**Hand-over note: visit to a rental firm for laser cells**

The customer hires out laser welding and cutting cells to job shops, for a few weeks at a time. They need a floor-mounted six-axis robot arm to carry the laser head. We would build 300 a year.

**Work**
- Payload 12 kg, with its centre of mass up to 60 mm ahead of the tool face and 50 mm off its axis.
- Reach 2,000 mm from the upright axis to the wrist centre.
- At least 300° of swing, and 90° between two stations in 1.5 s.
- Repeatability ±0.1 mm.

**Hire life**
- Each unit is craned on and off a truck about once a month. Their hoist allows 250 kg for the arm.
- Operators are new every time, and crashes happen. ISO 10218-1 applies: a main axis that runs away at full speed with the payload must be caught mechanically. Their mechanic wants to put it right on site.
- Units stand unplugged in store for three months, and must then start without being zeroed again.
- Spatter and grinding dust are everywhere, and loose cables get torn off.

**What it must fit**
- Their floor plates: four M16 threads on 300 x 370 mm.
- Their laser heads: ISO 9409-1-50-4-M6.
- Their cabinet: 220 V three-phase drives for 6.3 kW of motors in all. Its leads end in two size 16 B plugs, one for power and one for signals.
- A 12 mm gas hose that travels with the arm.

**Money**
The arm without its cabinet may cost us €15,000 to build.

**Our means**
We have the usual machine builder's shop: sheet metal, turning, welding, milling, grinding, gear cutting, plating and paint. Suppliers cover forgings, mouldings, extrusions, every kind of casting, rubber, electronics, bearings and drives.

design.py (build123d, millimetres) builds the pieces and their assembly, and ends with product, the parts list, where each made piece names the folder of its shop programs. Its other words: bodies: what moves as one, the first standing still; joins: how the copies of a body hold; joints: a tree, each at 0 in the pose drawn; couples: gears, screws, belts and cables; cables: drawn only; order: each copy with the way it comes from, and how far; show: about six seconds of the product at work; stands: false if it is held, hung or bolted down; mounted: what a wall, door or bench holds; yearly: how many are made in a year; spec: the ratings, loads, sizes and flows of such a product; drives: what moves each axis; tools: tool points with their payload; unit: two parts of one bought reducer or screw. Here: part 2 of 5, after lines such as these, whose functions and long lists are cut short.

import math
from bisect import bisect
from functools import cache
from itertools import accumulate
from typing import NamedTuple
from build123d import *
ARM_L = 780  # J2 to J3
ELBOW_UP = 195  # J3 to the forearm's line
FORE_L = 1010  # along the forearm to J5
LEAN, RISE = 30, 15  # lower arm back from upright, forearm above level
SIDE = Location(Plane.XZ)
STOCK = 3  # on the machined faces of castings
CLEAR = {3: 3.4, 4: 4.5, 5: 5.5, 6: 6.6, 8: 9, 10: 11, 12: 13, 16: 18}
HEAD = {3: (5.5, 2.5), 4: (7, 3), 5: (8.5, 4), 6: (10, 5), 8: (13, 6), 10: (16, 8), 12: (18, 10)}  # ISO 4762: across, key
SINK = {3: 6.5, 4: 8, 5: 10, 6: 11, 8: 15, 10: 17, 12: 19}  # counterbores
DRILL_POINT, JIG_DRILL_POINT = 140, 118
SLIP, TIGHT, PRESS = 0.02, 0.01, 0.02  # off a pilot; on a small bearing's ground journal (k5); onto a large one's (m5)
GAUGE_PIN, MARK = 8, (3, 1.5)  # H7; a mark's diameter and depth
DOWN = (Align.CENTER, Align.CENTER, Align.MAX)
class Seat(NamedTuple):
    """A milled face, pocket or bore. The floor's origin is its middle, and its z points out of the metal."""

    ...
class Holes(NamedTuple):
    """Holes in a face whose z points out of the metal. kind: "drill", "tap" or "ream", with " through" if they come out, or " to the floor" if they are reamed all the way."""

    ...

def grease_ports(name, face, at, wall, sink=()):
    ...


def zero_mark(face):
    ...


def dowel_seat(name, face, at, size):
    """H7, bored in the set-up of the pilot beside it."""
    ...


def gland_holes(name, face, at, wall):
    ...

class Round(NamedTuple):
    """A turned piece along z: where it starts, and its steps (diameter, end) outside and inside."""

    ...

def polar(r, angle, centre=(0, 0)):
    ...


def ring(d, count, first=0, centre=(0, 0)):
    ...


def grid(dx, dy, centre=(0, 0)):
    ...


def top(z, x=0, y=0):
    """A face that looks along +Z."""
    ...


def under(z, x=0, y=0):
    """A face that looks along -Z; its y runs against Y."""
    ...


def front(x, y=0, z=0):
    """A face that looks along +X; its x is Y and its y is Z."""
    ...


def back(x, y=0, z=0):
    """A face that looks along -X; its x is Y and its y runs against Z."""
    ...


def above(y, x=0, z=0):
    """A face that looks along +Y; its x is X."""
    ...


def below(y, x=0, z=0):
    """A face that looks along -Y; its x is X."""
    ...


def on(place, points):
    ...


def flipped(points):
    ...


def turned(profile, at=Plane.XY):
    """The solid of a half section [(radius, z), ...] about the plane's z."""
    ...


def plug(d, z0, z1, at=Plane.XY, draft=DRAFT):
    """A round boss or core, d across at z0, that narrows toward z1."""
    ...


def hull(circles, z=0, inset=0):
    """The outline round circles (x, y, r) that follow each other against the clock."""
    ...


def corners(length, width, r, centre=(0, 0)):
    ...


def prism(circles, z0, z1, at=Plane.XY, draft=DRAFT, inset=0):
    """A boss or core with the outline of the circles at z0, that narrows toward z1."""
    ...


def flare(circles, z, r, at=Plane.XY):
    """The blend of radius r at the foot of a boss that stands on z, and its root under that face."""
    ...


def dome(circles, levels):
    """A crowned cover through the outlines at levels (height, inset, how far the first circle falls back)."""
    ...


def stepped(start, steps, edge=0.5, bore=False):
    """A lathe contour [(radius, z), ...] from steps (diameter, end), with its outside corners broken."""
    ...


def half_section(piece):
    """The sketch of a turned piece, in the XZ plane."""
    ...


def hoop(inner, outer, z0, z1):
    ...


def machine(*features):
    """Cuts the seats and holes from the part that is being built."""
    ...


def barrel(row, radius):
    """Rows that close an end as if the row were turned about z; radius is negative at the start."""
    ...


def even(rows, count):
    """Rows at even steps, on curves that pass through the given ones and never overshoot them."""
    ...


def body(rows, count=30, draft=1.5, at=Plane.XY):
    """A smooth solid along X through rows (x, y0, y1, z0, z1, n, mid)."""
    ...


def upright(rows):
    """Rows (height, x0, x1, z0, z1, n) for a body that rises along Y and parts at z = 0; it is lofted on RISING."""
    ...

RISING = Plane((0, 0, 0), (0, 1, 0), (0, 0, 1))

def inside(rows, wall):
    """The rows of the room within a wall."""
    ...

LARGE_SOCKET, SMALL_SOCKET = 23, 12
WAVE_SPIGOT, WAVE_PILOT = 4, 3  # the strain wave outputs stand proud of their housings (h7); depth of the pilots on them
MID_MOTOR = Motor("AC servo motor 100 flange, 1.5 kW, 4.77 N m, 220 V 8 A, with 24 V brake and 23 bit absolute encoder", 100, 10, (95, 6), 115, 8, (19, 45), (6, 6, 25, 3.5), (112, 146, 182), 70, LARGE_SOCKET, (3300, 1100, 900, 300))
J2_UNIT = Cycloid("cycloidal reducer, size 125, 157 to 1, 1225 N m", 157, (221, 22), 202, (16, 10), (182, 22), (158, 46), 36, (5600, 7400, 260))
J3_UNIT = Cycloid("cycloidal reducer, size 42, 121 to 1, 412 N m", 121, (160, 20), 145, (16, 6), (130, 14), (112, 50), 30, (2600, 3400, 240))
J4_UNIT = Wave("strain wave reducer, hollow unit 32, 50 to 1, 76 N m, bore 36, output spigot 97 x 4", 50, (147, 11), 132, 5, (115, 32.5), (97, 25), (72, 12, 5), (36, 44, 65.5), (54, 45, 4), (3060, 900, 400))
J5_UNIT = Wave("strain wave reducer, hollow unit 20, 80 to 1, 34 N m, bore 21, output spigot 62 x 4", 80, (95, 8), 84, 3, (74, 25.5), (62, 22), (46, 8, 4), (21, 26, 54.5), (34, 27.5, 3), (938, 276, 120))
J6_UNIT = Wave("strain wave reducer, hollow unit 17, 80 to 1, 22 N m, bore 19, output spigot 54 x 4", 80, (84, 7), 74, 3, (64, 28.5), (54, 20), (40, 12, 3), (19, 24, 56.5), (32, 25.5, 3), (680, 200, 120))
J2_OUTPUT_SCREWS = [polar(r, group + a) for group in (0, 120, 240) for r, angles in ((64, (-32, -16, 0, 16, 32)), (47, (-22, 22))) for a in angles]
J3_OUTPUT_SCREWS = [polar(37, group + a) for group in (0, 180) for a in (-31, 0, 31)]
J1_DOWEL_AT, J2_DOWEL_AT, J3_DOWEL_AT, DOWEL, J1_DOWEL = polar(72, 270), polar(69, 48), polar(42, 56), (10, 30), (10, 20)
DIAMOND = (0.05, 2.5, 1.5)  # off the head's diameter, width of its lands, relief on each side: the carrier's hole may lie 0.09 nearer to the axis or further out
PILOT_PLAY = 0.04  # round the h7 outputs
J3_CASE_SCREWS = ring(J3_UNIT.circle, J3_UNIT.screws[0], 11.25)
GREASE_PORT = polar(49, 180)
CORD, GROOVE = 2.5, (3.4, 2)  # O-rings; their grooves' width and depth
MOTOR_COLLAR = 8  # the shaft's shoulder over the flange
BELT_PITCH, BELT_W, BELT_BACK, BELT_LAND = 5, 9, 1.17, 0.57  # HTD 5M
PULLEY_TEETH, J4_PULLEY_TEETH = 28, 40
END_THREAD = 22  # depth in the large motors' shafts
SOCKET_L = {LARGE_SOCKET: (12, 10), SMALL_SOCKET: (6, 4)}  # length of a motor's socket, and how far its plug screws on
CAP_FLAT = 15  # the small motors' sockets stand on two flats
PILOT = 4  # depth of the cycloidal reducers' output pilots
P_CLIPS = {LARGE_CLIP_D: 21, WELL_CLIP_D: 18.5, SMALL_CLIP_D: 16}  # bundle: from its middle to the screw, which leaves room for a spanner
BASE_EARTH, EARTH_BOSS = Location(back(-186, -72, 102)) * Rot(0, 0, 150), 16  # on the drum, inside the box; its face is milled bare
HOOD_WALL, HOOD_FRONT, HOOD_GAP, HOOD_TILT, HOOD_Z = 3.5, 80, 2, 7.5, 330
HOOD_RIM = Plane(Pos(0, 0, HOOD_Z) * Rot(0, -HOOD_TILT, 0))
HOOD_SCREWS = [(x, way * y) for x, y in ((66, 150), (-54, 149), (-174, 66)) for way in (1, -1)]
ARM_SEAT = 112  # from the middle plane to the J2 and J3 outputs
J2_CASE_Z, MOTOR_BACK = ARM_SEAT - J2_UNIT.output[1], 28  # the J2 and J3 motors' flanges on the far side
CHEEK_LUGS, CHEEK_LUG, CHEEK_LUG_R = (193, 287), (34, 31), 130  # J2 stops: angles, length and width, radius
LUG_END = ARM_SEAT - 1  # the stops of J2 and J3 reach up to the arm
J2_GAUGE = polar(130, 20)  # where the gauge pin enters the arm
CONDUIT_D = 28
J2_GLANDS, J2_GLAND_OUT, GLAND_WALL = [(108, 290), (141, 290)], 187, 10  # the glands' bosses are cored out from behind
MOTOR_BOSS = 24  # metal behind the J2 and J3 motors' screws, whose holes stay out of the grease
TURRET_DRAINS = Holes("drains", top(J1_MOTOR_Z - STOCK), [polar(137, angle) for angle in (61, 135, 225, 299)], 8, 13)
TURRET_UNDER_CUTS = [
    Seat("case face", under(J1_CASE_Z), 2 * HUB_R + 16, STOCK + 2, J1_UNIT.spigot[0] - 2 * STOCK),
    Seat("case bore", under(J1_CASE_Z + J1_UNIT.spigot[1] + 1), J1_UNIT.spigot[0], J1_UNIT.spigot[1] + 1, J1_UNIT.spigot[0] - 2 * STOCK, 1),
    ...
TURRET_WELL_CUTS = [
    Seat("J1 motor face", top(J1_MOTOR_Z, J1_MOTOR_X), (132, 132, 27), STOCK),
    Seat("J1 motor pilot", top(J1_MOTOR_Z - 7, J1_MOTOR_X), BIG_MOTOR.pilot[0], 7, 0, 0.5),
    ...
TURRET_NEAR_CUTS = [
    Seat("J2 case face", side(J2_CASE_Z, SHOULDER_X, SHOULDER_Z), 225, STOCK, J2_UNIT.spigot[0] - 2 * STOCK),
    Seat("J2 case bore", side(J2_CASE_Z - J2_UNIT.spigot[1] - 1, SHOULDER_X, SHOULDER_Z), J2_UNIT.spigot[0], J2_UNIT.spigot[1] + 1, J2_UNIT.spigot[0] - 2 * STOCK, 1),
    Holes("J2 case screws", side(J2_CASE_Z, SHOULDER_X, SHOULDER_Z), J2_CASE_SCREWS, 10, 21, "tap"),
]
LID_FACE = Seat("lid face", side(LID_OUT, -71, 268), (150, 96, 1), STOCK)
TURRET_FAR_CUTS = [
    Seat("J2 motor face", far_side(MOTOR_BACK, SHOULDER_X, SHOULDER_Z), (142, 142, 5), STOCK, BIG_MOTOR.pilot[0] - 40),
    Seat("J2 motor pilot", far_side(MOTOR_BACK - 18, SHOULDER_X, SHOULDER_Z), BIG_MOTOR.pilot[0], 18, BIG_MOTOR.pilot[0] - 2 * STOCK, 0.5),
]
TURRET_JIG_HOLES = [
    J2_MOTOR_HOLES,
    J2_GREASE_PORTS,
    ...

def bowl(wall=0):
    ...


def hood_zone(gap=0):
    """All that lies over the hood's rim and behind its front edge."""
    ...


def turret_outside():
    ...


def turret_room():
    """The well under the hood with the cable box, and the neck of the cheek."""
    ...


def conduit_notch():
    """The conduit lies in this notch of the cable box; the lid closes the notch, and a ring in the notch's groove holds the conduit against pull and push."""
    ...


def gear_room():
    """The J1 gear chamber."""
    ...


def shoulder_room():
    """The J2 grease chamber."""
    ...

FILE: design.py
def make_turret():
    with BuildPart() as turret:
        add(turret_outside())
        for room in (turret_room(), conduit_notch(), gear_room(), shoulder_room()):
            add(room, mode=Mode.SUBTRACT)
        machine(TURRET_DRAINS, *TURRET_UNDER_CUTS, *TURRET_WELL_CUTS, *TURRET_NEAR_CUTS, LID_FACE, *TURRET_FAR_CUTS, *TURRET_JIG_HOLES)
    return turret.part


HOOD_EAR, HOOD_FRAME = 4, Location(HOOD_RIM).inverse()  # the hood is drawn with its rim on z = 0
HOOD_HOLE = 5.8  # M5, ISO 273 coarse, for the scatter of a moulding's shrinkage
HOOD_SEAT, RIM_GASKET = 9, (5, 20)  # diameter of the screws' seats, on which the hood stands; width of the gasket between them, and diameter of its eyes


def hood_room():
    with BuildPart() as room:
        add(HOOD_FRAME * bowl(HOOD_WALL))
        add([plug(17, -5, 90, top(0, x, y), -1) for x, y in HOOD_SCREWS], mode=Mode.SUBTRACT)
    return room.part


def hood_screw_pockets():
    return [turned([(0, 0), (HOOD_HOLE / 2, 0), (HOOD_HOLE / 2 + 0.1, HOOD_EAR), (5.2, HOOD_EAR), (6.7, 90), (0, 90)], top(0, x, y)) for x, y in HOOD_SCREWS]


def rim_gap():
    """The gasket's room under the hood's rim, round the screws' seats."""
    with BuildPart() as gap:
        add(plug(500, -1, HOOD_GAP, draft=0))
        add([plug(HOOD_SEAT, -2, HOOD_GAP + 1, top(0, x, y), -1) for x, y in HOOD_SCREWS], mode=Mode.SUBTRACT)
    return gap.part


def make_hood():
    with BuildPart() as hood:
        add(HOOD_FRAME * bowl())
        add(HOOD_FRAME * hood_zone(HOOD_GAP), mode=Mode.INTERSECT)
        add(hood_room(), mode=Mode.SUBTRACT)
        add(hood_screw_pockets(), mode=Mode.SUBTRACT)
        add(rim_gap(), mode=Mode.SUBTRACT)
    return hood.part


HOOD_STRIP = (7, 3)  # width, and free thickness in the hood's gap


def make_hood_strip():
    """Stuck on the turret's edge, it keeps dust and spatter out of the well."""
    with BuildPart() as strip:
        add(bowl(1))
        add(hood_zone(), mode=Mode.INTERSECT)
        add([hood_zone(HOOD_STRIP[1]), bowl(1 + HOOD_STRIP[0])], mode=Mode.SUBTRACT)
    return strip.part


def make_rim_gasket():
    """Stuck on the turret under the hood's rim, from one end of the strip to the other; it is drawn as squeezed."""
    width, eye = RIM_GASKET
    with BuildPart() as room:
        add(HOOD_FRAME * bowl(1 + width))
        add([plug(eye, -5, 9, top(0, x, y), 0) for x, y in HOOD_SCREWS], mode=Mode.SUBTRACT)
    with BuildPart() as gasket:
        add(HOOD_FRAME * bowl(1))
        add(HOOD_FRAME * hood_zone(HOOD_STRIP[1]), mode=Mode.INTERSECT)
        split(bisect_by=top(HOOD_GAP), keep=Keep.BOTTOM)
        add(room.part, mode=Mode.SUBTRACT)
        add([plug(HOOD_SEAT + 0.6, -5, 9, top(0, x, y), 0) for x, y in HOOD_SCREWS], mode=Mode.SUBTRACT)
    return gasket.part


# ---------------------------------------------------------------- lower arm: J2 at the origin, J3 along X
ARM_MID, ARM_FLOOR, ARM_WALL = 132, 142, 9  # parting, floor of the pockets, wall
ARM_ROWS = [(x, y0, y1, ARM_SEAT + 2, z1, (3, 5), ARM_MID) for x, y0, y1, z1 in (
    (0, -101, 101, 176), (55, -97, 97, 184), (110, -86, 94, 193), (176, -74, 92, 202), (244, -64, 91, 204), (311, -55, 91, 203), (378, -48, 91, 202),
    (442, -44, 92, 201), (504, -44, 93, 201), (566, -47, 93, 201), (623, -54, 93, 197), (678, -64, 92, 186), (730, -80, 91, 173), (ARM_L, -89, 89, 165))]
ARM_POCKETS = [[(0, 0, 88), (165, 10, 44)], [(ARM_L, 0, 71), (644, 23, 43)]]
ARM_ROOM = (222, 588)
ARM_CORE_HOLES, ARM_CORE_HOLE = [(320, 18), (490, 24)], 46  # in the inner face
TUNNEL_W = 36
BRACKET_PLACES = [Pos(119, 7, ARM_FLOOR + 2) * Rot(0, 0, 3), Pos(692, 15, ARM_FLOOR + 2) * Rot(0, 0, 171)]
BRACKET_FOOT, BRACKET_DECK, BRACKET_GAUGE = 5, 12, 50  # heights, and the screws across
BRACKET_ROWS = (0, 34, 70)  # foot screws, deck screws, saddle screws
CONDUIT_Z = BRACKET_DECK + CONDUIT_D / 2
SADDLE_PLACES, SADDLE_GAUGE = [Pos(256, 15, 205) * Rot(0, 0, 94), Pos(558, 24, 205) * Rot(0, 0, 84)], 38
SKIRT = (177, 158, 68)  # round the J3 reducer: outside, inside as cast, end
SKIRT_BORE = (J3_UNIT.flange[0] + 4, 24)  # diameter, depth
ARM_BUTTON = (80, 3)  # raised disc in the upper pocket
ELBOW_LUG = (33, 29)  # the J3 stops: length and width
# A stop dog at J2 and one at J3 carry a buffer on each flank. A full-speed overrun with the payload squeezes it by a half at J2 (228 J, 27 kN) and by a third at J3 (98 J, 15 kN).
# The joint's X, the buffers' radius, the lug's angle when it touches either, half the lug's width there, and how far the dog reaches in and out from the buffers' middle
ARM_DOGS, DOG_END = [(0, CHEEK_LUG_R, (-37, 12), 13.9, (16, 38)), (ARM_L, 115, (142, 215), 13.8, (26, 17))], 73
BUFFER, BUFFER_PLATE, BUFFER_SCREW = (32, 38, 36), 2, (0, 9)  # length, width, height; its plate; its screw is off the middle, so that those of a pair miss each other
BUFFER_Z = DOG_END + BUFFER[1] / 2
DOG_FLANKS = [[Pos(x, 0) * Rot(0, 0, angle) * Pos(r, way * (half + BUFFER[2])) for angle, way in zip(angles, (1, -1))] for x, r, angles, half, _ in ARM_DOGS]
BUFFER_SEATS = [Plane(at * Pos(0, 0, BUFFER_Z) * Rot(way * 91, 0, 0)) for flanks in DOG_FLANKS for at, way in zip(flanks, (1, -1))]
J3_GAUGE = polar(112, 178.5)  # where the gauge pin enters its dog, from J3
ARM_EARTH = Pos(*ARM_CORE_HOLES[0], 185) * Rot(180, 0, 180)  # a boss in the hollow, opposite a core hole; its face is milled bare
J2_HEAD_Z = ARM_FLOOR - 10.5

ARM_DRAINS = Holes("drains", top(ARM_FLOOR), [on(place, [(77, 0)])[0] for place in BRACKET_PLACES], 8, ARM_FLOOR - ARM_SEAT - 2)
ARM_INNER_CUTS = [
    Seat("J2 boss face", under(ARM_SEAT - PILOT), 190, STOCK),
    Seat("J2 pilot", under(ARM_SEAT), J2_UNIT.output[0] + PILOT_PLAY, PILOT, lead=1),
    dowel_seat("J2 dowel", under(ARM_SEAT), *flipped([J2_DOWEL_AT]), DOWEL),
    Seat("J3 boss face", under(ARM_SEAT - PILOT, ARM_L), 136, STOCK),
    Seat("J3 pilot", under(ARM_SEAT, ARM_L), J3_UNIT.output[0] + PILOT_PLAY, PILOT, lead=1),
    dowel_seat("J3 dowel", under(ARM_SEAT, ARM_L), *flipped([J3_DOWEL_AT]), DOWEL),
    Seat("skirt bore", under(SKIRT[2] + SKIRT_BORE[1], ARM_L), *SKIRT_BORE, SKIRT[1]),
    Seat("earth seat", Plane(ARM_EARTH), EARTH_BOSS + 7, STOCK),
    Holes("J2 gauge pin", under(ARM_ROWS[0][3]), flipped([J2_GAUGE]), GAUGE_PIN, 12, "ream to the floor"),
    Holes("J3 gauge pin", under(DOG_END, ARM_L), flipped([J3_GAUGE]), GAUGE_PIN, 8, "ream to the floor"),
    *(Holes("buffer", face, [BUFFER_SCREW], 6, 12, "tap") for face in BUFFER_SEATS),
    Holes("J3 screws", under(ARM_SEAT, ARM_L), J3_OUTPUT_SCREWS, 12, 23, "tap"),
    Holes("earth screw", Plane(ARM_EARTH), [(0, 0)], 5, 12, "tap"),
]
ARM_OUTER_CUTS = [
    *(Seat("bracket pad", Plane(place * Pos(26, 0)), (82, 72, 12), STOCK) for place in BRACKET_PLACES),
    Seat("gate pad", top(ARM_MID - 22, -ARM_ROWS[0][2] - 9.8), (24, 68, 10), 46),  # a small flat where the gate was
    Holes("J2 screws", top(J2_HEAD_Z), J2_OUTPUT_SCREWS, 10.5, J2_HEAD_Z - ARM_SEAT, sink=(SINK[10], ARM_FLOOR + 1 - J2_HEAD_Z)),  # close holes, for the widest seats
    grease_ports("J2 grease port", top(ARM_FLOOR), [GREASE_PORT], ARM_FLOOR - ARM_SEAT),
    grease_ports("J3 grease port", top(ARM_FLOOR + ARM_BUTTON[1]), [(ARM_L, 0)], ARM_FLOOR + ARM_BUTTON[1] - ARM_SEAT),  # the outlet, under the conduit
    Holes("bracket screws", top(ARM_FLOOR + 2), [p for place in BRACKET_PLACES for p in on(place, grid(BRACKET_ROWS[1], BRACKET_GAUGE, (BRACKET_ROWS[1] / 2, 0)))], 5, 13, "tap"),
    *(Holes("saddle screws", Plane(place), ring(SADDLE_GAUGE, 2), 5, wall, "tap through") for place, wall in zip(SADDLE_PLACES, (12, 15))),
]


def dog(first, second, inward, outward):
    """Between its two flanks, which pass through the buffers' seats."""
    ends = [(1.5 - inward, 1.5), (outward - 4, 4)]
    outline = [(*on(flank, [(x, way * r)])[0], r) for flank, way in ((first, 1), (second, -1)) for x, r in ends[::way]]
    return prism(outline, ARM_MID - 8, DOG_END, draft=1, inset=(BUFFER_Z + 8 - ARM_MID) * math.tan(math.radians(1)))


@cache
def arm_outside():
    boss = ARM_SEAT - PILOT - STOCK
    with BuildPart() as arm:
        add(body(barrel(ARM_ROWS[0], -ARM_ROWS[0][2]) + ARM_ROWS + barrel(ARM_ROWS[-1], ARM_ROWS[-1][2]), 56))
        add([plug(180, ARM_MID - 4, boss), plug(SKIRT[0], ARM_MID - 4, SKIRT[2], top(0, ARM_L), 1),
             *(dog(*flanks, *row[-1]) for flanks, row in zip(DOG_FLANKS, ARM_DOGS)),
             *(prism(corners(54, 18, 8), -12, 0, Plane(place), 4) for place in SADDLE_PLACES)])
        add([turned([(SKIRT[1] / 2 + 0.7, SKIRT[2] - 1), (SKIRT[1] / 2, boss + 6), (65, boss + 6), (64, boss), (0, boss), (0, SKIRT[2] - 1)], top(0, ARM_L)),
             *(prism(pocket, ARM_FLOOR, ARM_FLOOR + 80, draft=-4) for pocket in ARM_POCKETS)], mode=Mode.SUBTRACT)
        add([plug(ARM_BUTTON[0], ARM_FLOOR - 1, ARM_FLOOR + ARM_BUTTON[1], top(0, ARM_L), 30),
             *(prism(corners(74, 64, 10, (26, 0)), -3, STOCK, Plane(place)) for place in BRACKET_PLACES)])
    return arm.part


def arm_tunnels(length):
    """The arches through which the harness passes from the pockets into the hollow."""
    arch = [(0, CONDUIT_Z, TUNNEL_W / 2 - 0.5), (3 - TUNNEL_W / 2, 1, 3), (TUNNEL_W / 2 - 3, 1, 3)]
    return [prism(arch, 72, 72 + length, Plane(place * Location(front(0))), 0) for place in BRACKET_PLACES]


@cache
def arm_room():
    with BuildPart() as room:
        add(body([r for r in inside(even(ARM_ROWS, 79), ARM_WALL) if ARM_ROOM[0] < r[0] < ARM_ROOM[1]], 12))
        r = ARM_CORE_HOLE / 2
        add([*arm_tunnels(60), *(turned([(0, ARM_MID), (r, ARM_MID), (r, ARM_SEAT + 1), (r - 0.7, 95), (0, 95)], top(0, x, y)) for x, y in ARM_CORE_HOLES)])
        add(plug(EARTH_BOSS, STOCK, -15, Plane(ARM_EARTH), 0), mode=Mode.SUBTRACT)
    return room.part


def make_lower_arm():
    with BuildPart() as arm:
        add(arm_outside())
        add(arm_room(), mode=Mode.SUBTRACT)
        machine(ARM_DRAINS, *ARM_INNER_CUTS, *ARM_OUTER_CUTS)
    return arm.part


# ---------------------------------------------------------------- elbow housing: J3 at the origin, the forearm along X
BARREL_R, BARREL_END, ELBOW_WALL = 88, 246, 8
J3_CASE_Z = ARM_SEAT - J3_UNIT.output[1]
WEB_ROWS = upright([
    (0, -106, 106, -25, 59, (8, 4)), (40, -97, 127, -28, 59, (8, 4)), (62, -89, 140, -42, 59, (8, 4)), (80, -83, 153, -55, 60, (7, 4)), (100, -77, 181, -62, 62, (5.5, 4)),
    (112, -73, 212, -65, 65, 4.5), (135, -66, 232, -70, 70, 4), (165, -57, 236, -77, 77, 4), (190, -49, 236, -79, 79, 4)])
CAP_TILT = 19
CAP_FACE = Plane((-50, ELBOW_UP, 0), (*polar(1, 90 - CAP_TILT), 0), (*polar(1, 180 - CAP_TILT), 0))
CAP_OUTLINE, CAP_RIM = [(0, 0, 85), (-70, 0, 62)], 14
CAP_LEVELS = [(0, 0, 0), (8, 0.7, 2), (16, 4, 8), (22, 12, 16), (26, 24, 22), (28, 42, 25)]
CAP_SCREWS = [(x, way * y) for x, y in ((62, 47), (-17, 76), (-106, 41)) for way in (1, -1)]
PORT_AT, PORT_R, PORT_Z, PORT_OPEN = (98, 203), 70, 90, 100  # under the round cover
PORT_FLARE = 12  # its boss spreads toward the web
PORT_SCREWS, FITTING_AT = ring(114, 4, 25), polar(40, 250)  # the conduit enters the cover's face beside its rim, not the rim itself
ELBOW_LUGS, ELBOW_LUG_FOOT = [(117, 32), (113, 66)], 57  # J3 stops: radius and angle; the web under them
LUG_BACKING, LUG_BACKING_R = Plane(Pos(0, 0, 32) * Rot(8, 0, 0)), 32  # inside, the wall under both lugs is twice as thick
J3_EAR = on(Rot(0, 0, 90 + LEAN - RISE), [(0.8 * J3_GAUGE[0], 0.8 * J3_GAUGE[1]), J3_GAUGE])  # for the gauge pin
MARK_PAD = (11, 14, 92)  # one on each side of the J4 seam: length, width, and from the axis to its face
FITTING = (36, 1.5, 9, 42, 4)  # holds the conduit in the round cover: thread, pitch, length; its collar's diameter and height
TOP_PADS, TOP_PAD = (49, 118), (23, 295, 54)  # X; width, top, half length
J4_SEAT, J4_WALL = 190, 18
J4_FIRST = 22.5  # angle of its first screw
J4_SEAL = (154, 164, 6)
J4_BELT_TEETH, J4_SPAN = 64, 74.4
J4_MOTOR_X, J4_MOTOR_Y = 120, ELBOW_UP - J4_SPAN
MOTOR_PLATE, PLATE_SLOTS = (60, 85, 5), grid(22, 75)
LEDGE_X, LEDGE_PAD = J4_MOTOR_X + MOTOR_PLATE[2], (32, 84, 5)  # the J4 motor's plate slides on two raised ledges
LEDGE_RISE, LEDGE_STOCK = 1, 2  # as cast, they are light enough for their web to feed them
J3_GLANDS, J3_GLAND_OUT = [(21, ELBOW_UP), (54, ELBOW_UP)], 92
J3_GREASE = [(0, -60), (-60, 0)]  # inlet and vent; the outlet is in the lower arm, beyond the reducer

J3_MOTOR_HOLES = Holes("J3 motor screws", under(-MOTOR_BACK), ring(MID_MOTOR.circle, 4, 45), 8, 17, "tap")
ELBOW_NEAR_CUTS = [
    Seat("J3 case face", top(J3_CASE_Z), 170, STOCK, J3_UNIT.spigot[0] - 2 * STOCK),
    Seat("J3 case bore", top(J3_CASE_Z - 26), J3_UNIT.spigot[0], 26, J3_UNIT.spigot[0] - 2 * STOCK, 1),
    Seat("cover face", top(PORT_Z, *PORT_AT), 2 * PORT_R + 8, STOCK, PORT_OPEN),
    Holes("J3 case screws", top(J3_CASE_Z), J3_CASE_SCREWS, 6, 16.5, "tap"),
    Holes("cover screws", top(PORT_Z, *PORT_AT), PORT_SCREWS, 5, 11, "tap"),
]
ELBOW_FAR_CUTS = [
    Seat("J3 motor face", under(-MOTOR_BACK), (107, 107, 10), 16, 60),
    Seat("J3 motor pilot", under(20 - MOTOR_BACK), MID_MOTOR.pilot[0], 20, MID_MOTOR.pilot[0] - 2 * STOCK, 0.5),
]
ELBOW_FRONT_CUTS = [
    Seat("front face", front(BARREL_END, ELBOW_UP), 2 * BARREL_R + 24, STOCK, 154),
    Seat("seal seat", front(BARREL_END - J4_SEAL[2] - 0.5, ELBOW_UP), J4_SEAL[1], J4_SEAL[2] + 0.5, 156, 0.5),
    Seat("J4 flange face", front(J4_SEAT, ELBOW_UP), 152, STOCK + 3, J4_UNIT.spigot[0] - 2 * STOCK),
    Seat("J4 bore", front(J4_SEAT - J4_WALL - 1, ELBOW_UP), J4_UNIT.spigot[0], J4_WALL + 1, J4_UNIT.spigot[0] - 2 * STOCK, 1),
    Holes("J4 screws", front(J4_SEAT, ELBOW_UP), ring(J4_UNIT.circle, 12, J4_FIRST), 5, J4_WALL, "tap through"),
]
CAP_SEAT = Seat("cap face", Plane(Location(CAP_FACE) * Pos(-23, 0)), (240, 2 * BARREL_R + 1, 1), STOCK)
LEDGE_SEAT = Seat("J4 motor ledges", back(LEDGE_X, J4_MOTOR_Y), (50, 94, 25), LEDGE_STOCK)
ELBOW_JIG_HOLES = [
    Holes("gauge pin", top(J3_CASE_Z), J3_EAR[1:], GAUGE_PIN, J3_CASE_Z, "ream through"),
    zero_mark(below(ELBOW_UP - MARK_PAD[2], BARREL_END - MARK_PAD[0] / 2, MARK_PAD[1] / 2)),
    J3_MOTOR_HOLES,
    Holes("J4 motor plate screws", back(LEDGE_X, J4_MOTOR_Y), PLATE_SLOTS, 4, LEDGE_RISE + ELBOW_WALL, "tap through"),
    Holes("cap screws", CAP_FACE, CAP_SCREWS, 5, 10, "tap"),
    gland_holes("J3 glands", under(-J3_GLAND_OUT), flipped(J3_GLANDS), GLAND_WALL),
    grease_ports("J3 grease ports", under(STOCK - MOTOR_BACK), flipped(J3_GREASE), 16),
    Holes("equipment threads", above(TOP_PAD[1]), [(x, z) for x in TOP_PADS for z in (-42, 42)], 8, 14, "tap"),
]


def mark_pad(x0, x1, axis):
    """Under the J4 axis, on the parting."""
    return prism(corners(x1 - x0, 14, 2, ((x0 + x1) / 2, axis - MARK_PAD[2] + 7)), 0, MARK_PAD[1], draft=1)


@cache
def elbow_outside():
    with BuildPart() as elbow:
        add(body(barrel(WEB_ROWS[0], -106) + WEB_ROWS, 34, at=RISING))
        add(plug(2 * BARREL_R, -95, BARREL_END + STOCK, front(0, ELBOW_UP), 0))
        add(prism(CAP_OUTLINE, 5, -34, CAP_FACE, 6, -0.5))
        add(prism(corners(330, 200, 5, (20, 0)), STOCK, 80, CAP_FACE, 0), mode=Mode.SUBTRACT)
        add([plug(166, 50, J3_CASE_Z + STOCK), prism(corners(101, 101, 12), -15, -MOTOR_BACK - STOCK),
             Solid.make_loft([Wire.make_circle(PORT_R + 2 + PORT_FLARE, top(35, PORT_AT[0], PORT_AT[1] - PORT_FLARE)), Wire.make_circle(PORT_R, top(PORT_Z + STOCK, *PORT_AT))], ruled=True),
             prism([(x, y, 18) for x, y in J3_GLANDS], -82, -J3_GLAND_OUT),
             prism([(x, y, 11) for x, y in J3_EAR], 0, J3_CASE_Z, draft=1.5), mark_pad(BARREL_END - MARK_PAD[0], BARREL_END + STOCK, ELBOW_UP)])
        for r, angle in ELBOW_LUGS:
            lug, at = corners(*ELBOW_LUG, 5, (r, 0)), Plane(Rot(0, 0, angle))
            add([prism(lug, ELBOW_LUG_FOOT - 5, LUG_END, at, 1), *flare(lug, ELBOW_LUG_FOOT, 12, at)])
        for way in (1, -1):
            add([prism(corners(TOP_PAD[0] + 1, 50, 3, (x, TOP_PAD[1] - 25)), 0, way * TOP_PAD[2], draft=1) for x in TOP_PADS])
    return elbow.part


@cache
def elbow_room():
    """The bay of the J4 drive."""
    axis, wall = front(0, ELBOW_UP), J4_SEAT - J4_WALL
    with BuildPart() as room:
        add(body([r for r in inside(even(WEB_ROWS, 22), ELBOW_WALL) if r[0] > 78], 14, at=RISING))
        add(plug(2 * (BARREL_R - ELBOW_WALL), -95, wall + 5, axis, 0))
        split(bisect_by=front(wall), keep=Keep.BOTTOM)
        split(bisect_by=CAP_FACE.offset(-16), keep=Keep.BOTTOM)
        add([plug(2 * PORT_R - 8, PORT_Z - 18, PORT_Z, top(0, *PORT_AT), 0),
             prism(corners(76, 140, 4, (J4_MOTOR_Y - 7, 0)), LEDGE_X + LEDGE_RISE, LEDGE_X + LEDGE_RISE + ELBOW_WALL, front(0), 0),
             prism(corners(*LEDGE_PAD), -LEDGE_STOCK, 3, front(LEDGE_X, J4_MOTOR_Y), 0)], mode=Mode.SUBTRACT)
        add(Solid.make_loft([SIDE * hull(corners(*size, 12, middle), -y) for y, size, middle in ((40, (40, 60), (96, 17)), (84, (68, 84), (89, 8)))], ruled=True))  # in the heavy corner beside J3
        add(prism([(*polar(r, angle), LUG_BACKING_R) for r, angle in ELBOW_LUGS], 0, 3 * ELBOW_WALL, LUG_BACKING, -60), mode=Mode.SUBTRACT)
        add(prism([(x, y, 13) for x, y in J3_GLANDS], -70, GLAND_WALL - J3_GLAND_OUT, draft=0))
        add([prism([(J4_MOTOR_Y, 0, 28), (ELBOW_UP - 10, 0, 40)], LEDGE_X - 10, LEDGE_X + 30, front(0), 0), prism(corners(60, 60, 5), -10, 30, front(LEDGE_X, J4_MOTOR_Y), 0),
             prism(CAP_OUTLINE, -24, STOCK + 1, CAP_FACE, 0, CAP_RIM), prism(corners(44, 98, 10, (J4_MOTOR_Y + 2, 0)), -64, 0, front(0), 0),
             plug(PORT_OPEN, 40, PORT_Z + STOCK, top(0, *PORT_AT), 0), plug(FITTING[0], 40, PORT_Z + STOCK, Plane(Pos(*PORT_AT) * Pos(*FITTING_AT)), 0),
             turned([(0, wall - 1), (J4_UNIT.spigot[0] / 2 - STOCK, wall - 1), (J4_UNIT.spigot[0] / 2 - STOCK, J4_SEAT + STOCK), (74, J4_SEAT + STOCK), (79, J4_SEAT + 8), (79, BARREL_END + 25), (0, BARREL_END + 25)], axis)])
    return room.part

def elbow_chamber():
    """The J3 grease chamber."""
    r, pilot = J3_UNIT.spigot[0] / 2 - STOCK, MID_MOTOR.pilot[0] / 2 - STOCK
    outline, floor = [(30, -12, 65), (0, 0, 73), (-33, 2, 62), (0, -20, 76)], 18 - MOTOR_BACK
    with BuildPart() as chamber:
        add(turned([(0, -55), (pilot - 1, -55), (pilot, -MOTOR_BACK - STOCK), (pilot, 30), (r, 30), (r, J3_CASE_Z + STOCK), (r - 1, 90), (0, 90)]))
        add(Solid.make_loft([hull(outline, z, inset) for z, inset in ((floor, 8), (floor + 10, 0), (31, 0), (39, 9))], ruled=True))
        add([plug(18, -MOTOR_BACK, MOTOR_BOSS - MOTOR_BACK, top(0, x, y), 0) for x, y in J3_MOTOR_HOLES.at], mode=Mode.SUBTRACT)
    return chamber.part


def make_elbow_housing():
    with BuildPart() as elbow:
        add(elbow_outside())
        add([elbow_room(), elbow_chamber()], mode=Mode.SUBTRACT)
        machine(*ELBOW_NEAR_CUTS, *ELBOW_FAR_CUTS, *ELBOW_FRONT_CUTS, CAP_SEAT, LEDGE_SEAT, *ELBOW_JIG_HOLES)
    return elbow.part


# ---------------------------------------------------------------- forearm: J5 at the origin, the tube along -X
FORE_ROOT, FORE_BORE = BARREL_END + 1 - FORE_L, 46
FORK_OUT, FORK_IN, FORK_BOSS = 72, 46, 40  # the cheeks' outer and inner faces, and their bosses
BOSS_D = (98, 116)  # at its face and at the cheek: 7 of metal is left round the flange seat
FORE_ROWS = [(x, -h, h, -w, w, n, 0) for x, h, w, n in (
    (-742, 70, 70, 2), (-728, 63, 63, 2), (-705, 57.5, 57.5, 2), (-670, 54.5, 54.5, 2), (-600, 53.5, 53.5, 2), (-480, 53, 53, 2), (-330, 52.5, 52.5, 2), (-285, 53, 54, 2), (-262, 53.5, 61, 2.3),
    (-248, 54, 73, 3), (-234, 54.5, 87, 3.8), (-212, 55, 96, 4.2), (-170, 56, 99, 4.5), (-90, 58, 101, 5), (-10, 60, 104, 6))]
FORE_NOSE = 59
ROOT_FLANGE = [(86, 0), (86, 8), (84, 13), (78, 17), (72, 21.5), (66, 28)]  # radius, and length from the root
ROOT_PILOT, ROOT_SCREWS, ROOT_HEAD = (100, 5), ring(138, 8), 15
TOP_PLATE = (-186, 30, 61, 22)  # pad on the head: X, length, height, half width
J5_BELT_TEETH, J6_BELT_TEETH = 100, 75
J5_MOTOR_X, J6_MOTOR_X = (-(teeth - PULLEY_TEETH) * BELT_PITCH / 2 for teeth in (J5_BELT_TEETH, J6_BELT_TEETH))
BAY_X, BAY_FLOOR = (J5_MOTOR_X + J6_MOTOR_X) / 2, 62  # the wrist motors' bay
J5_FLANGE_Z = 48  # the J5 unit's flange and the bearing cap's lie here
COVER_OUTLINE = [(18, 0, 39), (0, 0, 53), (-6, 18, 39), (-203, 9, 38), (-203, -9, 38), (-6, -18, 39), (0, 0, 53)]
COVER_LEVELS = [(0, 0, 0), (9, 0.8, 0), (17, 4, 0), (24, 11, 0), (28, 21, 0), (30, 34, 0)]
COVER_SCREWS = [(x, way * y) for x, y in ((-219, 36), (-107, 47.5), (-2, 52.5)) for way in (1, -1)] + [(52.5, 0)]
COVER_WALL, COVER_EAR = 4, 7


def fork_cuts(face, way, motor_x, screws):
    return [
        Seat("cover face", face(way * FORK_OUT, -95), (330, 136, 10), STOCK),
        Seat("motor bay", face(way * BAY_FLOOR, BAY_X), (131, 86.5, 8), FORK_OUT - BAY_FLOOR, 40),
        Seat("flange seat", face(way * J5_FLANGE_Z), J5_UNIT.flange[0] + 1, FORK_OUT - J5_FLANGE_Z, J5_UNIT.spigot[0] - 2 * STOCK),
        Seat("J5 bore", face(way * (FORK_BOSS - 1)), J5_UNIT.spigot[0], J5_FLANGE_Z - FORK_BOSS + 1, J5_UNIT.spigot[0] - 2 * STOCK, 0.5),
        Holes("flange screws", face(way * J5_FLANGE_Z), ring(J5_UNIT.circle, screws), 3, J5_FLANGE_Z - FORK_BOSS, "tap through"),
        Holes("motor plate screws", face(way * BAY_FLOOR, motor_x), PLATE_SLOTS, 4, 8.5, "tap"),
        Holes("cover screws", face(way * FORK_OUT), COVER_SCREWS, 4, 10, "tap"),
    ]


FORK_NEAR_CUTS, FORK_FAR_CUTS = fork_cuts(top, 1, J6_MOTOR_X, 6), fork_cuts(under, -1, J5_MOTOR_X, 12)
TIE_X, TIE_GAUGE, BAY_HALF = -230, 14, 50  # the wrist cables are tied under the near cheek, behind the bay
TIE_HOLES = Holes("cable tie", top(FORK_OUT, TIE_X), ring(TIE_GAUGE, 2, 90), 6, FORK_OUT - BAY_HALF)
ROOT_CUTS = [Seat("root face", back(FORE_ROOT), 190, STOCK), Seat("root pilot", back(FORE_ROOT + ROOT_PILOT[1] + 1), ROOT_PILOT[0], ROOT_PILOT[1] + 1, lead=1)]
ROOT_HOLES = Holes("root screws", front(FORE_ROOT + ROOT_HEAD), ROOT_SCREWS, CLEAR[8], ROOT_HEAD)
ROOT_WASHER = (8.4, 16, 1.6)  # ISO 7089 M8, 300 HV
ROOT_NOTCH, ROOT_NOTCH_R = (36, 22, 3), 60.5  # the screws' pockets are milled from the side, so that each washer has a flat seat; their floors are flat and not round
ROOT_SEATS = [Seat("washer seat", Plane((FORE_ROOT + ROOT_HEAD + ROOT_NOTCH[0] / 2, *polar(ROOT_NOTCH_R, angle)), (1, 0, 0), (0, *polar(1, angle))), ROOT_NOTCH, 22) for angle in range(0, 360, 360 // len(ROOT_SCREWS))]
ROOT_DOWEL_AT, ROOT_DOWEL = polar(69, 112.5), (8, 20)  # a diamond pin, pressed into the hub, clocks the forearm to the hub and its stop
ROOT_DOWEL_HOLE = ROOT_DOWEL[1] / 2 - 1.5  # in both; the drill goes 1.5 further, and the two cones shut the pin in
FORE_JIG_HOLES = [
    ROOT_HOLES, TIE_HOLES, Holes("dowel", back(FORE_ROOT), flipped([ROOT_DOWEL_AT]), ROOT_DOWEL[0], ROOT_DOWEL_HOLE, "ream to the floor"),
    zero_mark(below(-MARK_PAD[2], FORE_ROOT + MARK_PAD[0] / 2, MARK_PAD[1] / 2)), zero_mark(above(FORE_ROWS[-1][2] - 1.8, 0, -FORK_IN - 3)),
]


@cache
def forearm_outside():
    head = FORE_ROWS[-1]
    with BuildPart() as arm:
        add(body(FORE_ROWS + barrel(head, FORE_NOSE - head[0]), 72, 1.2))
        for face in (top(FORK_OUT + STOCK), under(-FORK_OUT - STOCK)):
            split(bisect_by=face, keep=Keep.BOTTOM)
        with BuildSketch():
            with BuildLine():
                flare = [(FORE_ROOT + x, r) for r, x in ROOT_FLANGE]
                Polyline(flare[-1], (flare[-1][0], 0), (FORE_ROOT - STOCK, 0), (FORE_ROOT - STOCK, flare[0][1]), flare[1])
                Spline(*flare[1:], tangents=((1, 0), (1, -1.3)))
            make_face()
        revolve(axis=Axis.X)
        add(mark_pad(FORE_ROOT - STOCK, FORE_ROOT + MARK_PAD[0], 0))
        add([prism(corners(TOP_PLATE[1], 30, 3, (TOP_PLATE[0], TOP_PLATE[2] - 15)), 0, way * TOP_PLATE[3]) for way in (1, -1)])
        for face, way in ((top, 1), (under, -1)):  # the channel of each belt
            add(prism([(-10, 0, 40), (-85, 0, 33)], 0, 20, face(way * (BAY_FLOOR - 4)), -3), mode=Mode.SUBTRACT)
    return arm.part


@cache
def forearm_room():
    """The bore of the tube and the motors' bay."""
    bore = FORE_BORE
    with BuildPart() as room:
        add(turned([(0, FORE_ROOT - 40), (bore + 1, FORE_ROOT - 40), (bore + 1, FORE_ROOT + 14), (55, FORE_ROOT + 24), (52.5, -720), (48.5, -690), (bore + 0.5, -600), (bore, -330), (bore, -225), (0, -225)], front(0)))
        with BuildPart() as bay:
            with Locations((BAY_X - 13, 0)):
                Box(152, 96, 2 * BAY_HALF)
            fillet(bay.edges().filter_by(Axis.X), 14)
            add(prism([(52, 0, 136), (53, 0, 135.5)], -60, 60, draft=0), mode=Mode.SUBTRACT)
        for way, motor_x in ((1, J5_MOTOR_X), (-1, J6_MOTOR_X)):  # wider at each motor's plugs
            add([prism(corners(129, 64, 4, (BAY_X, 0)), 0, way * (FORK_OUT + 20), draft=0.5, inset=-0.5), prism(corners(54, 86, 8, (motor_x, 0)), 0, way * (FORK_OUT + 20), draft=0.3)])
    return room.part


@cache
def fork_gap():
    """The room in which the wrist body tilts, with the cored J5 bores."""
    with BuildPart() as gap:
        with BuildSketch():
            with BuildLine():
                nose = ThreePointArc((-100, 72), (-70, 0), (-100, -72))
                Polyline(nose @ 1, (80, -72), (80, 72), nose @ 0)
            make_face()
        extrude(amount=FORK_IN, both=True)
        add([turned([(0, way * FORK_BOSS), (BOSS_D[0] / 2, way * FORK_BOSS), (BOSS_D[1] / 2, way * FORK_IN), (0, way * FORK_IN)]) for way in (1, -1)], mode=Mode.SUBTRACT)
        add([plug(J5_UNIT.spigot[0] - 2 * STOCK + 1, 0, way * (FORK_OUT + 20), draft=0.5) for way in (1, -1)])
    return gap.part


def make_forearm():
    with BuildPart() as arm:
        add(forearm_outside())
        add([forearm_room(), fork_gap()], mode=Mode.SUBTRACT)
        machine(*FORK_NEAR_CUTS, *FORK_FAR_CUTS, *ROOT_CUTS, *ROOT_SEATS, *FORE_JIG_HOLES)
    return arm.part


# ---------------------------------------------------------------- wrist body: J5 at the origin, the tool along X
J6_SEAT, J5_OUTPUT_Z = 70, J5_FLANGE_Z + J5_UNIT.flange[1] - J5_UNIT.output[1]
BODY_FLAT, FLAT_D = J5_OUTPUT_Z + WAVE_PILOT, 114
J6_MARK = (64, 46)  # pad on the nose: X, height
BODY_ROWS = [(x, -h, h, -w, w, n, 0) for x, h, w, n in ((0, 50, 41, 5), (22, 49.5, 42, 3.8), (40, 47.5, 43, 2.7), (58, 44, 43, 2.1), (J6_SEAT + STOCK, 43, 43, 2))]
BODY_WEB, TRUNNION_SEAT, TRUNNION_D, TRUNNION_SCREWS = 7, 30, 72, ring(64, 6, 30)
BODY_NEAR_CUTS = [Seat("near flat", top(BODY_FLAT), FLAT_D, 7, 48),
                  Seat("trunnion seat", top(TRUNNION_SEAT), TRUNNION_D, BODY_FLAT - TRUNNION_SEAT, 48, 0.5),
                  Seat("gear room", top(BODY_WEB - J5_OUTPUT_Z), 56, TRUNNION_SEAT + J5_OUTPUT_Z - BODY_WEB),
                  Holes("trunnion screws", top(TRUNNION_SEAT), TRUNNION_SCREWS, 3, 7, "tap")]
BODY_FAR_CUTS = [Seat("far flat", under(-BODY_FLAT), FLAT_D, 7),
                 Seat("output pilot", under(-J5_OUTPUT_Z), J5_UNIT.output[0] + SLIP, WAVE_PILOT, lead=0.5),
                 Seat("shaft recess", under(2 - J5_OUTPUT_Z), J5_UNIT.shaft[1] + 2, 2),
                 Holes("J5 output screws", under(-J5_OUTPUT_Z), ring(*J5_UNIT.output_screws[:2]), CLEAR[4], BODY_WEB)]
BODY_FRONT_CUTS = [Seat("J6 face", front(J6_SEAT), 104, STOCK, 54),
                   Seat("J6 bore", front(J6_SEAT - J6_UNIT.spigot[1] - 1), J6_UNIT.spigot[0], J6_UNIT.spigot[1] + 1, 56, 0.5),
                   Holes("J6 screws", front(J6_SEAT), ring(J6_UNIT.circle, 12), 3, 10, "tap")]
BODY_GREASE_PORTS = [grease_ports("grease port", Plane(Rot(0, 0, angle) * Location(front(BODY_ROWS[0][2] + 1))), [(0, 0)], 24) for angle in (140, 220)]  # for the mitre gears
BODY_MARKS = [zero_mark(above(BODY_ROWS[0][2] - 1, 0, -26))._replace(point=JIG_DRILL_POINT), zero_mark(above(J6_MARK[1], J6_MARK[0]))]  # that of J5 starts over the sloping crown


@cache
def wrist_outside():
    with BuildPart() as wrist:
        add(body(barrel(BODY_ROWS[0], -BODY_ROWS[0][2]) + BODY_ROWS, 24, 1.2))
        add([prism(corners(9, 8, 2, (J6_MARK[0], J6_MARK[1] - 4)), 0, way * 5) for way in (1, -1)])
    return wrist.part


@cache
def wrist_room():
    with BuildPart() as room:
        add(plug(51, BODY_WEB + STOCK - J5_OUTPUT_Z, 62, draft=0.5))
        add(turned([(0, 0), (21, 0), (21, 32), (29, 40), (29, J6_SEAT + 25), (0, J6_SEAT + 25)], front(0)))
    return room.part


def make_wrist_body():
    with BuildPart() as wrist:
        add(wrist_outside())
        add(wrist_room(), mode=Mode.SUBTRACT)
        machine(*BODY_NEAR_CUTS, *BODY_FAR_CUTS, *BODY_FRONT_CUTS, *BODY_GREASE_PORTS, *BODY_MARKS)
    return wrist.part


# ---------------------------------------------------------------- cast covers: the rim on z = 0
def cover_outside(outline, levels):
    with BuildPart() as cover:
        add(dome(outline, levels))
        add(prism(outline, 0, -STOCK, draft=0))
    return cover.part


def cover_room(outline, levels, screws, boss):
    height = levels[-1][0]
    with BuildPart() as room:
        add(dome(outline, [(z * (height - COVER_WALL) / height, inset + COVER_WALL - (k == len(levels) - 1) * 2, fall) for k, (z, inset, fall) in enumerate(levels)]))
        add(prism(outline, 0, -STOCK, draft=0, inset=COVER_WALL))
        add([plug(boss, -STOCK, height, top(0, x, y), 0) for x, y in screws], mode=Mode.SUBTRACT)
    return room.part


def cover_cuts(outline, screws, d):
    """Each screw's seat is a notch that opens to the edge."""
    notches = []
    for x, y in screws:
        out = (hull(outline).closest_points(Vertex(x, y, 0))[0] - (x, y, 0)).normalized()
        notches.append(Seat("screw seat", Plane(out * 6 + (x, y, COVER_EAR), out, (0, 0, 1)), (SINK[d] + 12, SINK[d], SINK[d] / 2), 20))
    return [Seat("rim", under(0, -60), (400, 190, 10), STOCK), *notches, Holes("screws", top(COVER_EAR), screws, CLEAR[d], COVER_EAR)]


WRIST_COVER = (COVER_OUTLINE, COVER_LEVELS, COVER_SCREWS, 16)
REAR_CAP = (CAP_OUTLINE, CAP_LEVELS, CAP_SCREWS, 19)
WRIST_COVER_CUTS, REAR_CAP_CUTS = cover_cuts(COVER_OUTLINE, COVER_SCREWS, 4), cover_cuts(CAP_OUTLINE, CAP_SCREWS, 5)


def make_wrist_cover():
    with BuildPart() as cover:
        add(cover_outside(*WRIST_COVER[:2]))
        add(cover_room(*WRIST_COVER), mode=Mode.SUBTRACT)
        machine(*WRIST_COVER_CUTS)
    return cover.part


def make_rear_cap():
    with BuildPart() as cap:
        add(cover_outside(*REAR_CAP[:2]))
        add(cover_room(*REAR_CAP), mode=Mode.SUBTRACT)
        machine(*REAR_CAP_CUTS)
    return cap.part


ROUND_H, FITTING_Z = 17, 15.5
FITTING_HOLE = Holes("conduit fitting", top(FITTING_Z), [FITTING_AT], FITTING[0], FITTING[2], "tap through", (FITTING[3] + 1, ROUND_H - FITTING_Z), FITTING[1])
ROUND_COVER_CUTS = [Seat("rim", under(0), 2 * PORT_R + 10, STOCK, 96), FITTING_HOLE,
                    Holes("screws", top(COVER_EAR), PORT_SCREWS, CLEAR[5], COVER_EAR, sink=(SINK[5], 11))]


def round_cover_outside():
    with BuildPart() as cover:
        with BuildSketch(Plane.XZ) as half:
            Polygon((0, -STOCK), (PORT_R, -STOCK), (PORT_R - 0.2, 3), (PORT_R - 6, ROUND_H), (0, ROUND_H), align=None)
            fillet(half.vertices().sort_by_distance((PORT_R, ROUND_H))[0], 5)
        revolve(axis=Axis.Z)
    return cover.part


def round_cover_room():
    with BuildPart() as room:
        add(turned([(0, -STOCK), (PORT_R - 5, -STOCK), (PORT_R - 5, 2), (PORT_R - 9, ROUND_H - COVER_WALL), (0, ROUND_H - COVER_WALL)]))
        add([plug(18, -STOCK, ROUND_H, top(0, x, y), 0) for x, y in PORT_SCREWS], mode=Mode.SUBTRACT)
        add(Pos(*FITTING_AT) * hoop(FITTING[0] - 2 * STOCK, FITTING[0] + 10, FITTING_Z - FITTING[2], ROUND_H), mode=Mode.SUBTRACT)
    return room.part


def make_round_cover():
    with BuildPart() as cover:
        add(round_cover_outside())
        add(round_cover_room(), mode=Mode.SUBTRACT)
        machine(*ROUND_COVER_CUTS)
    return cover.part


# ---------------------------------------------------------------- standard parts
@cache
def make_screw(d, length):
    """ISO 4762."""
    across, key = HEAD[d]
    with BuildPart() as screw:
        revolve(half_section(Round(-length, [(d, 0), (across, d)], edge=0.1 * d)), Axis.Z)
        with BuildSketch(top(d)):
            RegularPolygon(key / 2, 6, major_radius=False)
        extrude(amount=-0.55 * d, mode=Mode.SUBTRACT)
    return screw.part


@cache
def make_set_screw(d, length):
    """ISO 4026."""
    with BuildPart() as screw:
        revolve(half_section(Round(-length, [(d, 0)], edge=0.1 * d)), Axis.Z)
        with BuildSketch():
            RegularPolygon(d / 4, 6, major_radius=False)
        extrude(amount=-d / 2, mode=Mode.SUBTRACT)
    return screw.part


@cache
def make_taper_plug(size):
    """DIN 906; its taper of 1 to 16 is drawn straight."""
    return make_set_screw(size[0], size[2])


NUTS = {4: (7, 3.2), 5: (8, 4.7)}  # ISO 4032: across flats, height


@cache
def make_nut(d):
    with BuildPart() as nut:
        with BuildSketch():
            RegularPolygon(NUTS[d][0] / 2, 6, major_radius=False)
            Circle(d / 2, mode=Mode.SUBTRACT)
        extrude(amount=NUTS[d][1])
    return nut.part


def make_lock_nut():
    """ISO 7040 M5."""
    with BuildPart() as nut:
        add(make_nut(5))
        revolve(half_section(Round(NUTS[5][1], [(7.5, 6.2)], [(5, 6.2)], 0.3)), Axis.Z)
    return nut.part


@cache
def make_sleeve(bore, d, length):
    """Washers, spacers, standoffs, pins and bearing rings."""
    with BuildPart() as sleeve:
        revolve(half_section(Round(0, [(d, length)], [(bore, length)] * (bore > 0), 0.2)), Axis.Z)
    return sleeve.part


def make_diamond_dowel(size):
    """The shank lies under z = 0, and the head's lands look along Y."""
    (d, length), (play, land, relief) = size, DIAMOND
    with BuildPart() as pin:
        revolve(half_section(Round(-length / 2, [(d + PRESS, 0), (d - play, length / 2)], edge=0.8)), Axis.Z)
        corner = math.sqrt((d - play) ** 2 - land**2) / 2
        with BuildSketch():
            Polygon((d / 2 - relief, 0), (land / 2, corner), (land / 2, d), (d, d), (d, -d), (land / 2, -d), (land / 2, -corner), align=None)
            mirror(about=Plane.YZ)
        extrude(amount=length / 2, dir=(0, 0, 1), mode=Mode.SUBTRACT)
    return pin.part


def key_outline(size, x, z):
    return Face(hull([(0, way * (size[2] - size[0]) / 2, size[0] / 2) for way in (1, -1)])).moved(Location(front(x, 0, z)))


@cache
def make_key(size):
    """DIN 6885 A."""
    with BuildPart() as key:
        extrude(key_outline(size, 0, 0), size[1], dir=(1, 0, 0))
    return key.part


def keyway_top(d, size):
    return d / 2 - size[3] + size[1] + 0.3


def keyway(d, size, z0, z1):
    """The slot in a hub, toward +x."""
    return Solid.make_box(keyway_top(d, size), size[0], z1 - z0, top(z0, 0, -size[0] / 2))


def key_seat(d, size, z):
    """The pocket in a shaft, toward +x."""
    return Seat("key seat", front(d / 2 - size[3], 0, z), (size[0], size[2], size[0] / 2), size[3])


@cache
def make_o_ring(bore):
    with BuildPart() as seal:
        Torus((bore + CORD) / 2, CORD / 2)
    return seal.part


def ring_bore(d):
    """The O-ring of a spigot."""
    return d - 2 * GROOVE[1]


def ring_groove(d, z):
    return hoop(ring_bore(d), d + 1, z - GROOVE[0] / 2, z + GROOVE[0] / 2)


def make_shaft_seal(d, outside, width):
    """DIN 3760 A; the lip looks to +z."""
    case = [(0.93, 0), (1, 0.1), (1, 0.9), (0.93, 1), (0.76, 1), (0.72, 0.95), (0.72, 0.28)]
    lip = [(0.3, 0.28), (0.25, 0.42), (0.3, 0.56), (0.36, 0.8), (0.3, 0.95), (0.23, 0.95), (0, 0.72), (0.2, 0.28), (0.22, 0)]
    with BuildPart() as seal:
        with BuildSketch(Plane.XZ):
            Polygon(*[((d + a * (outside - d)) / 2, b * width) for a, b in case], *[(d / 2 + a * width, b * width) for a, b in lip], align=None)
        revolve(axis=Axis.Z)
    return seal.part


def make_bearing_ring(size, outer, sealed=False):
    """A ring of a thin section ball bearing; the outer one carries the seals."""
    pitch, ball = (size[0] + size[1]) / 2, (size[1] - size[0]) / 4
    with BuildPart() as race:
        add(make_sleeve(*((pitch + 0.6 * ball, size[1]) if outer else (size[0], pitch - 0.6 * ball)), size[2]))
        with Locations((0, 0, size[2] / 2)):
            Torus(pitch / 2, 0.52 * ball, mode=Mode.SUBTRACT)
        if sealed:
            add([hoop(pitch - 0.6 * ball + 0.1, pitch + ball, z, z + 0.6) for z in (0.3, size[2] - 0.9)])
    return race.part


def make_bearing_balls(size, count=28):
    pitch, ball = (size[0] + size[1]) / 2, (size[1] - size[0]) / 4
    with BuildPart() as balls:
        add(hoop(pitch - 0.35 * ball, pitch + 0.35 * ball, size[2] / 2 + 0.1 * ball, size[2] / 2 + 0.6 * ball))
        with Locations((0, 0, size[2] / 2)), PolarLocations(pitch / 2, count):
            Sphere(ball / 2, rotation=(0, 0, 90))
    return balls.part


CIRCLIP, SHAFT_CIRCLIP = (29.4, 1.2, 1.3), (48.8, 1.5, 1.6)  # DIN 472 28 and snap ring SW 50: groove, thickness, groove's width


def make_shaft_circlip():
    r, width, gap = SHAFT_CIRCLIP[0] / 2, 2.3, 4
    with BuildPart() as clip:
        with BuildSketch():
            Circle(r + width)
            Circle(r, mode=Mode.SUBTRACT)
            Rectangle(gap, 2 * r, align=(Align.CENTER, Align.MAX), mode=Mode.SUBTRACT)
        extrude(amount=SHAFT_CIRCLIP[1])
    return clip.part


def make_circlip():
    r, gap = CIRCLIP[0] / 2, 5.4
    with BuildPart() as clip:
        with BuildSketch():
            Circle(r)
            with Locations((0, -0.6)):
                Circle(r - 2.3, mode=Mode.SUBTRACT)
            with Locations((-gap / 2 - 2.2, 3.8 - r), (gap / 2 + 2.2, 3.8 - r)):
                Circle(2.1)
                Circle(1, mode=Mode.SUBTRACT)
            Rectangle(gap, 2 * r, align=(Align.CENTER, Align.MAX), mode=Mode.SUBTRACT)
        extrude(amount=CIRCLIP[1])
    return clip.part


GLAND_L = 25


def make_gland():
    with BuildPart() as gland:
        revolve(half_section(Round(-8, [(16, 0), (15.2, 5.5), (21.2, 20), (17, GLAND_L)], [(10, GLAND_L)], 1)), Axis.Z)
        with BuildSketch():
            RegularPolygon(19 / 2, 6, major_radius=False)
            Circle(6, mode=Mode.SUBTRACT)
        extrude(amount=3.5)
    return gland.part


def make_conduit_fitting():
    """Its claws, which lock into the conduit's grooves, are left undrawn."""
    d, _, length, collar, height = FITTING
    with BuildPart() as fitting:
        revolve(half_section(Round(-length, [(d, 0), (collar, height)], [(CONDUIT_D, height)], 0.8)), Axis.Z)
    return fitting.part


def make_buffer():
    with BuildPart() as buffer:
        with BuildSketch(top(BUFFER_PLATE)):
            RectangleRounded(*BUFFER[:2], 3)
        extrude(amount=BUFFER[2] - BUFFER_PLATE, taper=1)
        fillet(buffer.edges().group_by(Axis.Z)[-1], 1.5)
        with Locations(BUFFER_SCREW):
            Hole(SINK[6] / 2)
    return buffer.part


def make_buffer_plate():
    with BuildPart() as plate:
        with BuildSketch():
            RectangleRounded(*BUFFER[:2], 3)
            with Locations(BUFFER_SCREW):
                Circle(CLEAR[6] / 2, mode=Mode.SUBTRACT)
        extrude(amount=BUFFER_PLATE)
    return plate.part


CLIP = (12, 2.3, 1.8)  # width, band with its lining, the two legs together
CONDUIT_RING = (CONDUIT_D, 35, 4)  # it snaps into a groove of the conduit
WASHER = (4.3, 9, 0.8)  # ISO 7089 M4
EARTH_WASHER = (5.1, 10.2, 1.1)  # a toothed, conical spring washer, drawn pressed flat


@cache
def make_p_clip(d):
    """The bundle runs along x, and the screw is on +y."""
    width, band, legs = CLIP
    with BuildPart() as clip:
        with BuildSketch(Plane.YZ):
            Rectangle(P_CLIPS[d] + width / 2, legs, align=(Align.MIN, Align.MIN))
            with Locations((0, d / 2 + band)):
                Circle(d / 2 + band)
                Circle(d / 2, mode=Mode.SUBTRACT)
        extrude(amount=width / 2, both=True)
        fillet(clip.edges().filter_by(Axis.Z).group_by(Axis.Y)[-1], 0.4 * width)
        with Locations((0, P_CLIPS[d])):
            Hole(5.3 / 2)
    return clip.part


def make_core_plug():
    """It grips bores of 45 to 48; its ribs are drawn bent over, as they sit."""
    ribs = [step for k in (4, 3, 2, 1) for step in ((ARM_CORE_HOLE - 2.4, -3.7 * k), (ARM_CORE_HOLE, 0.9 - 3.7 * k))]
    with BuildPart() as bung:
        revolve(half_section(Round(-17, [*ribs, (ARM_CORE_HOLE - 2.4, 0), (ARM_CORE_HOLE + 4, 5)], edge=0)), Axis.Z)
        fillet(bung.faces().sort_by(Axis.Z)[-1].edges(), 2)
        Cylinder(ARM_CORE_HOLE / 2 - 2.8, 17, align=DOWN, mode=Mode.SUBTRACT)
    return bung.part


def make_band(circles, width, gauge):
    """A tie drawn tight round the circles."""
    with BuildPart() as band:
        extrude(Face(hull(circles, inset=-gauge), [hull(circles)]), width / 2, both=True)
    return band.part


# ---------------------------------------------------------------- servo motors
def motor_outline(motor, z, notched=True):
    with BuildSketch(top(z)) as outline:
        Rectangle(motor.frame, motor.frame)
        Circle(motor.circle / 2 + motor.screw + 1.5, mode=Mode.INTERSECT)
        with PolarLocations(motor.circle / 2 + 10, 4, 45):
            if notched:  # room for the screws and their key
                SlotCenterToCenter(20, SINK[motor.screw] + 1, mode=Mode.SUBTRACT)
    return outline.sketch


def rotor_steps(motor):
    """Encoder disc, brake disc, magnets, collar and shaft."""
    (stator, brake, encoder), shaft, core = motor.ends, motor.shaft[0], round(0.54 * motor.frame)
    return Round(8 - encoder, [(0.6 * motor.cap, 11 - encoder), (8, 12 - brake), (core, 18 - brake), (shaft, 8 - stator), (core, -motor.flange - 6), (shaft + 6, MOTOR_COLLAR), motor.shaft])


def rotor_room(motor):
    start, steps = rotor_steps(motor)[:2]
    ends = [end + (0.1 if d > after[0] else -0.1) for (d, end), after in zip(steps, steps[1:])]
    return turned([(0, start - 0.1), *stepped(start - 0.1, [(d + 0.2, end) for (d, _), end in zip(steps, ends)], 0), (0, ends[-1])])


def sockets(motor):
    """The end faces of the power and the encoder socket."""
    (stator, brake, encoder), length = motor.ends, SOCKET_L[motor.socket][0]
    if motor.socket == LARGE_SOCKET:
        return [front(motor.frame / 2 + 3 + length, 0, -(stator + brake) / 2), front(motor.cap / 2 + 3 + length, 0, -(brake + encoder) / 2)]
    return [Plane((0, way * (CAP_FLAT + length), -(brake + encoder) / 2), (1, 0, 0), (0, way, 0)) for way in (1, -1)]


def motor_sockets(motor, part):
    """Those that stand on the brake or on the encoder."""
    faces = sockets(motor)
    return {"brake": faces[:1], "encoder": faces[1:]}[part] if motor.socket == LARGE_SOCKET else faces * (part == "encoder")


def socket_boss(motor, face):
    length = SOCKET_L[motor.socket][0]
    return turned([(0, -length - 8), (0.65 * motor.socket, -length - 8), (0.65 * motor.socket, -length), (motor.socket / 2, -length), (motor.socket / 2, 0), (0, 0)], face)


def make_motor_stator(motor):
    with BuildPart() as stator:
        extrude(motor_outline(motor, -motor.flange, False), motor.flange)
        extrude(motor_outline(motor, -motor.ends[0]), motor.ends[0] - motor.flange)
        revolve(half_section(Round(-1, [(motor.pilot[0], motor.pilot[1])])), Axis.Z)
        if motor.socket == LARGE_SOCKET:  # these close a grease chamber
            add(ring_groove(motor.pilot[0], motor.pilot[1] / 2), mode=Mode.SUBTRACT)
        machine(Holes("screws", top(0), ring(motor.circle, 4, 45), CLEAR[motor.screw], motor.flange))
        add(rotor_room(motor), mode=Mode.SUBTRACT)
    return stator.part


def make_motor_brake(motor):
    with BuildPart() as brake:
        extrude(motor_outline(motor, -motor.ends[1]), motor.ends[1] - motor.ends[0])
        for face in motor_sockets(motor, "brake"):
            add(socket_boss(motor, face))
        add(rotor_room(motor), mode=Mode.SUBTRACT)
    return brake.part


def make_motor_encoder(motor):
    with BuildPart() as encoder:
        with BuildSketch(top(-motor.ends[2])):
            Circle(motor.cap / 2)
            if motor.socket == SMALL_SOCKET:
                Rectangle(2 * motor.cap, 2 * CAP_FLAT, mode=Mode.INTERSECT)
        extrude(amount=motor.ends[2] - motor.ends[1])
        fillet(encoder.edges().group_by(Axis.Z)[0], 3)
        add([socket_boss(motor, face) for face in motor_sockets(motor, "encoder")])
        add(rotor_room(motor), mode=Mode.SUBTRACT)
    return encoder.part


def key_z(motor):
    return motor.shaft[1] - 2 - motor.key[2] / 2


def end_thread(motor):
    """DIN 332 D, in the large motors."""
    return [Holes("end screw", top(motor.shaft[1]), [(0, 0)], 8 if motor.shaft[0] > 21 else 6, END_THREAD, "tap")] * (motor.socket == LARGE_SOCKET)
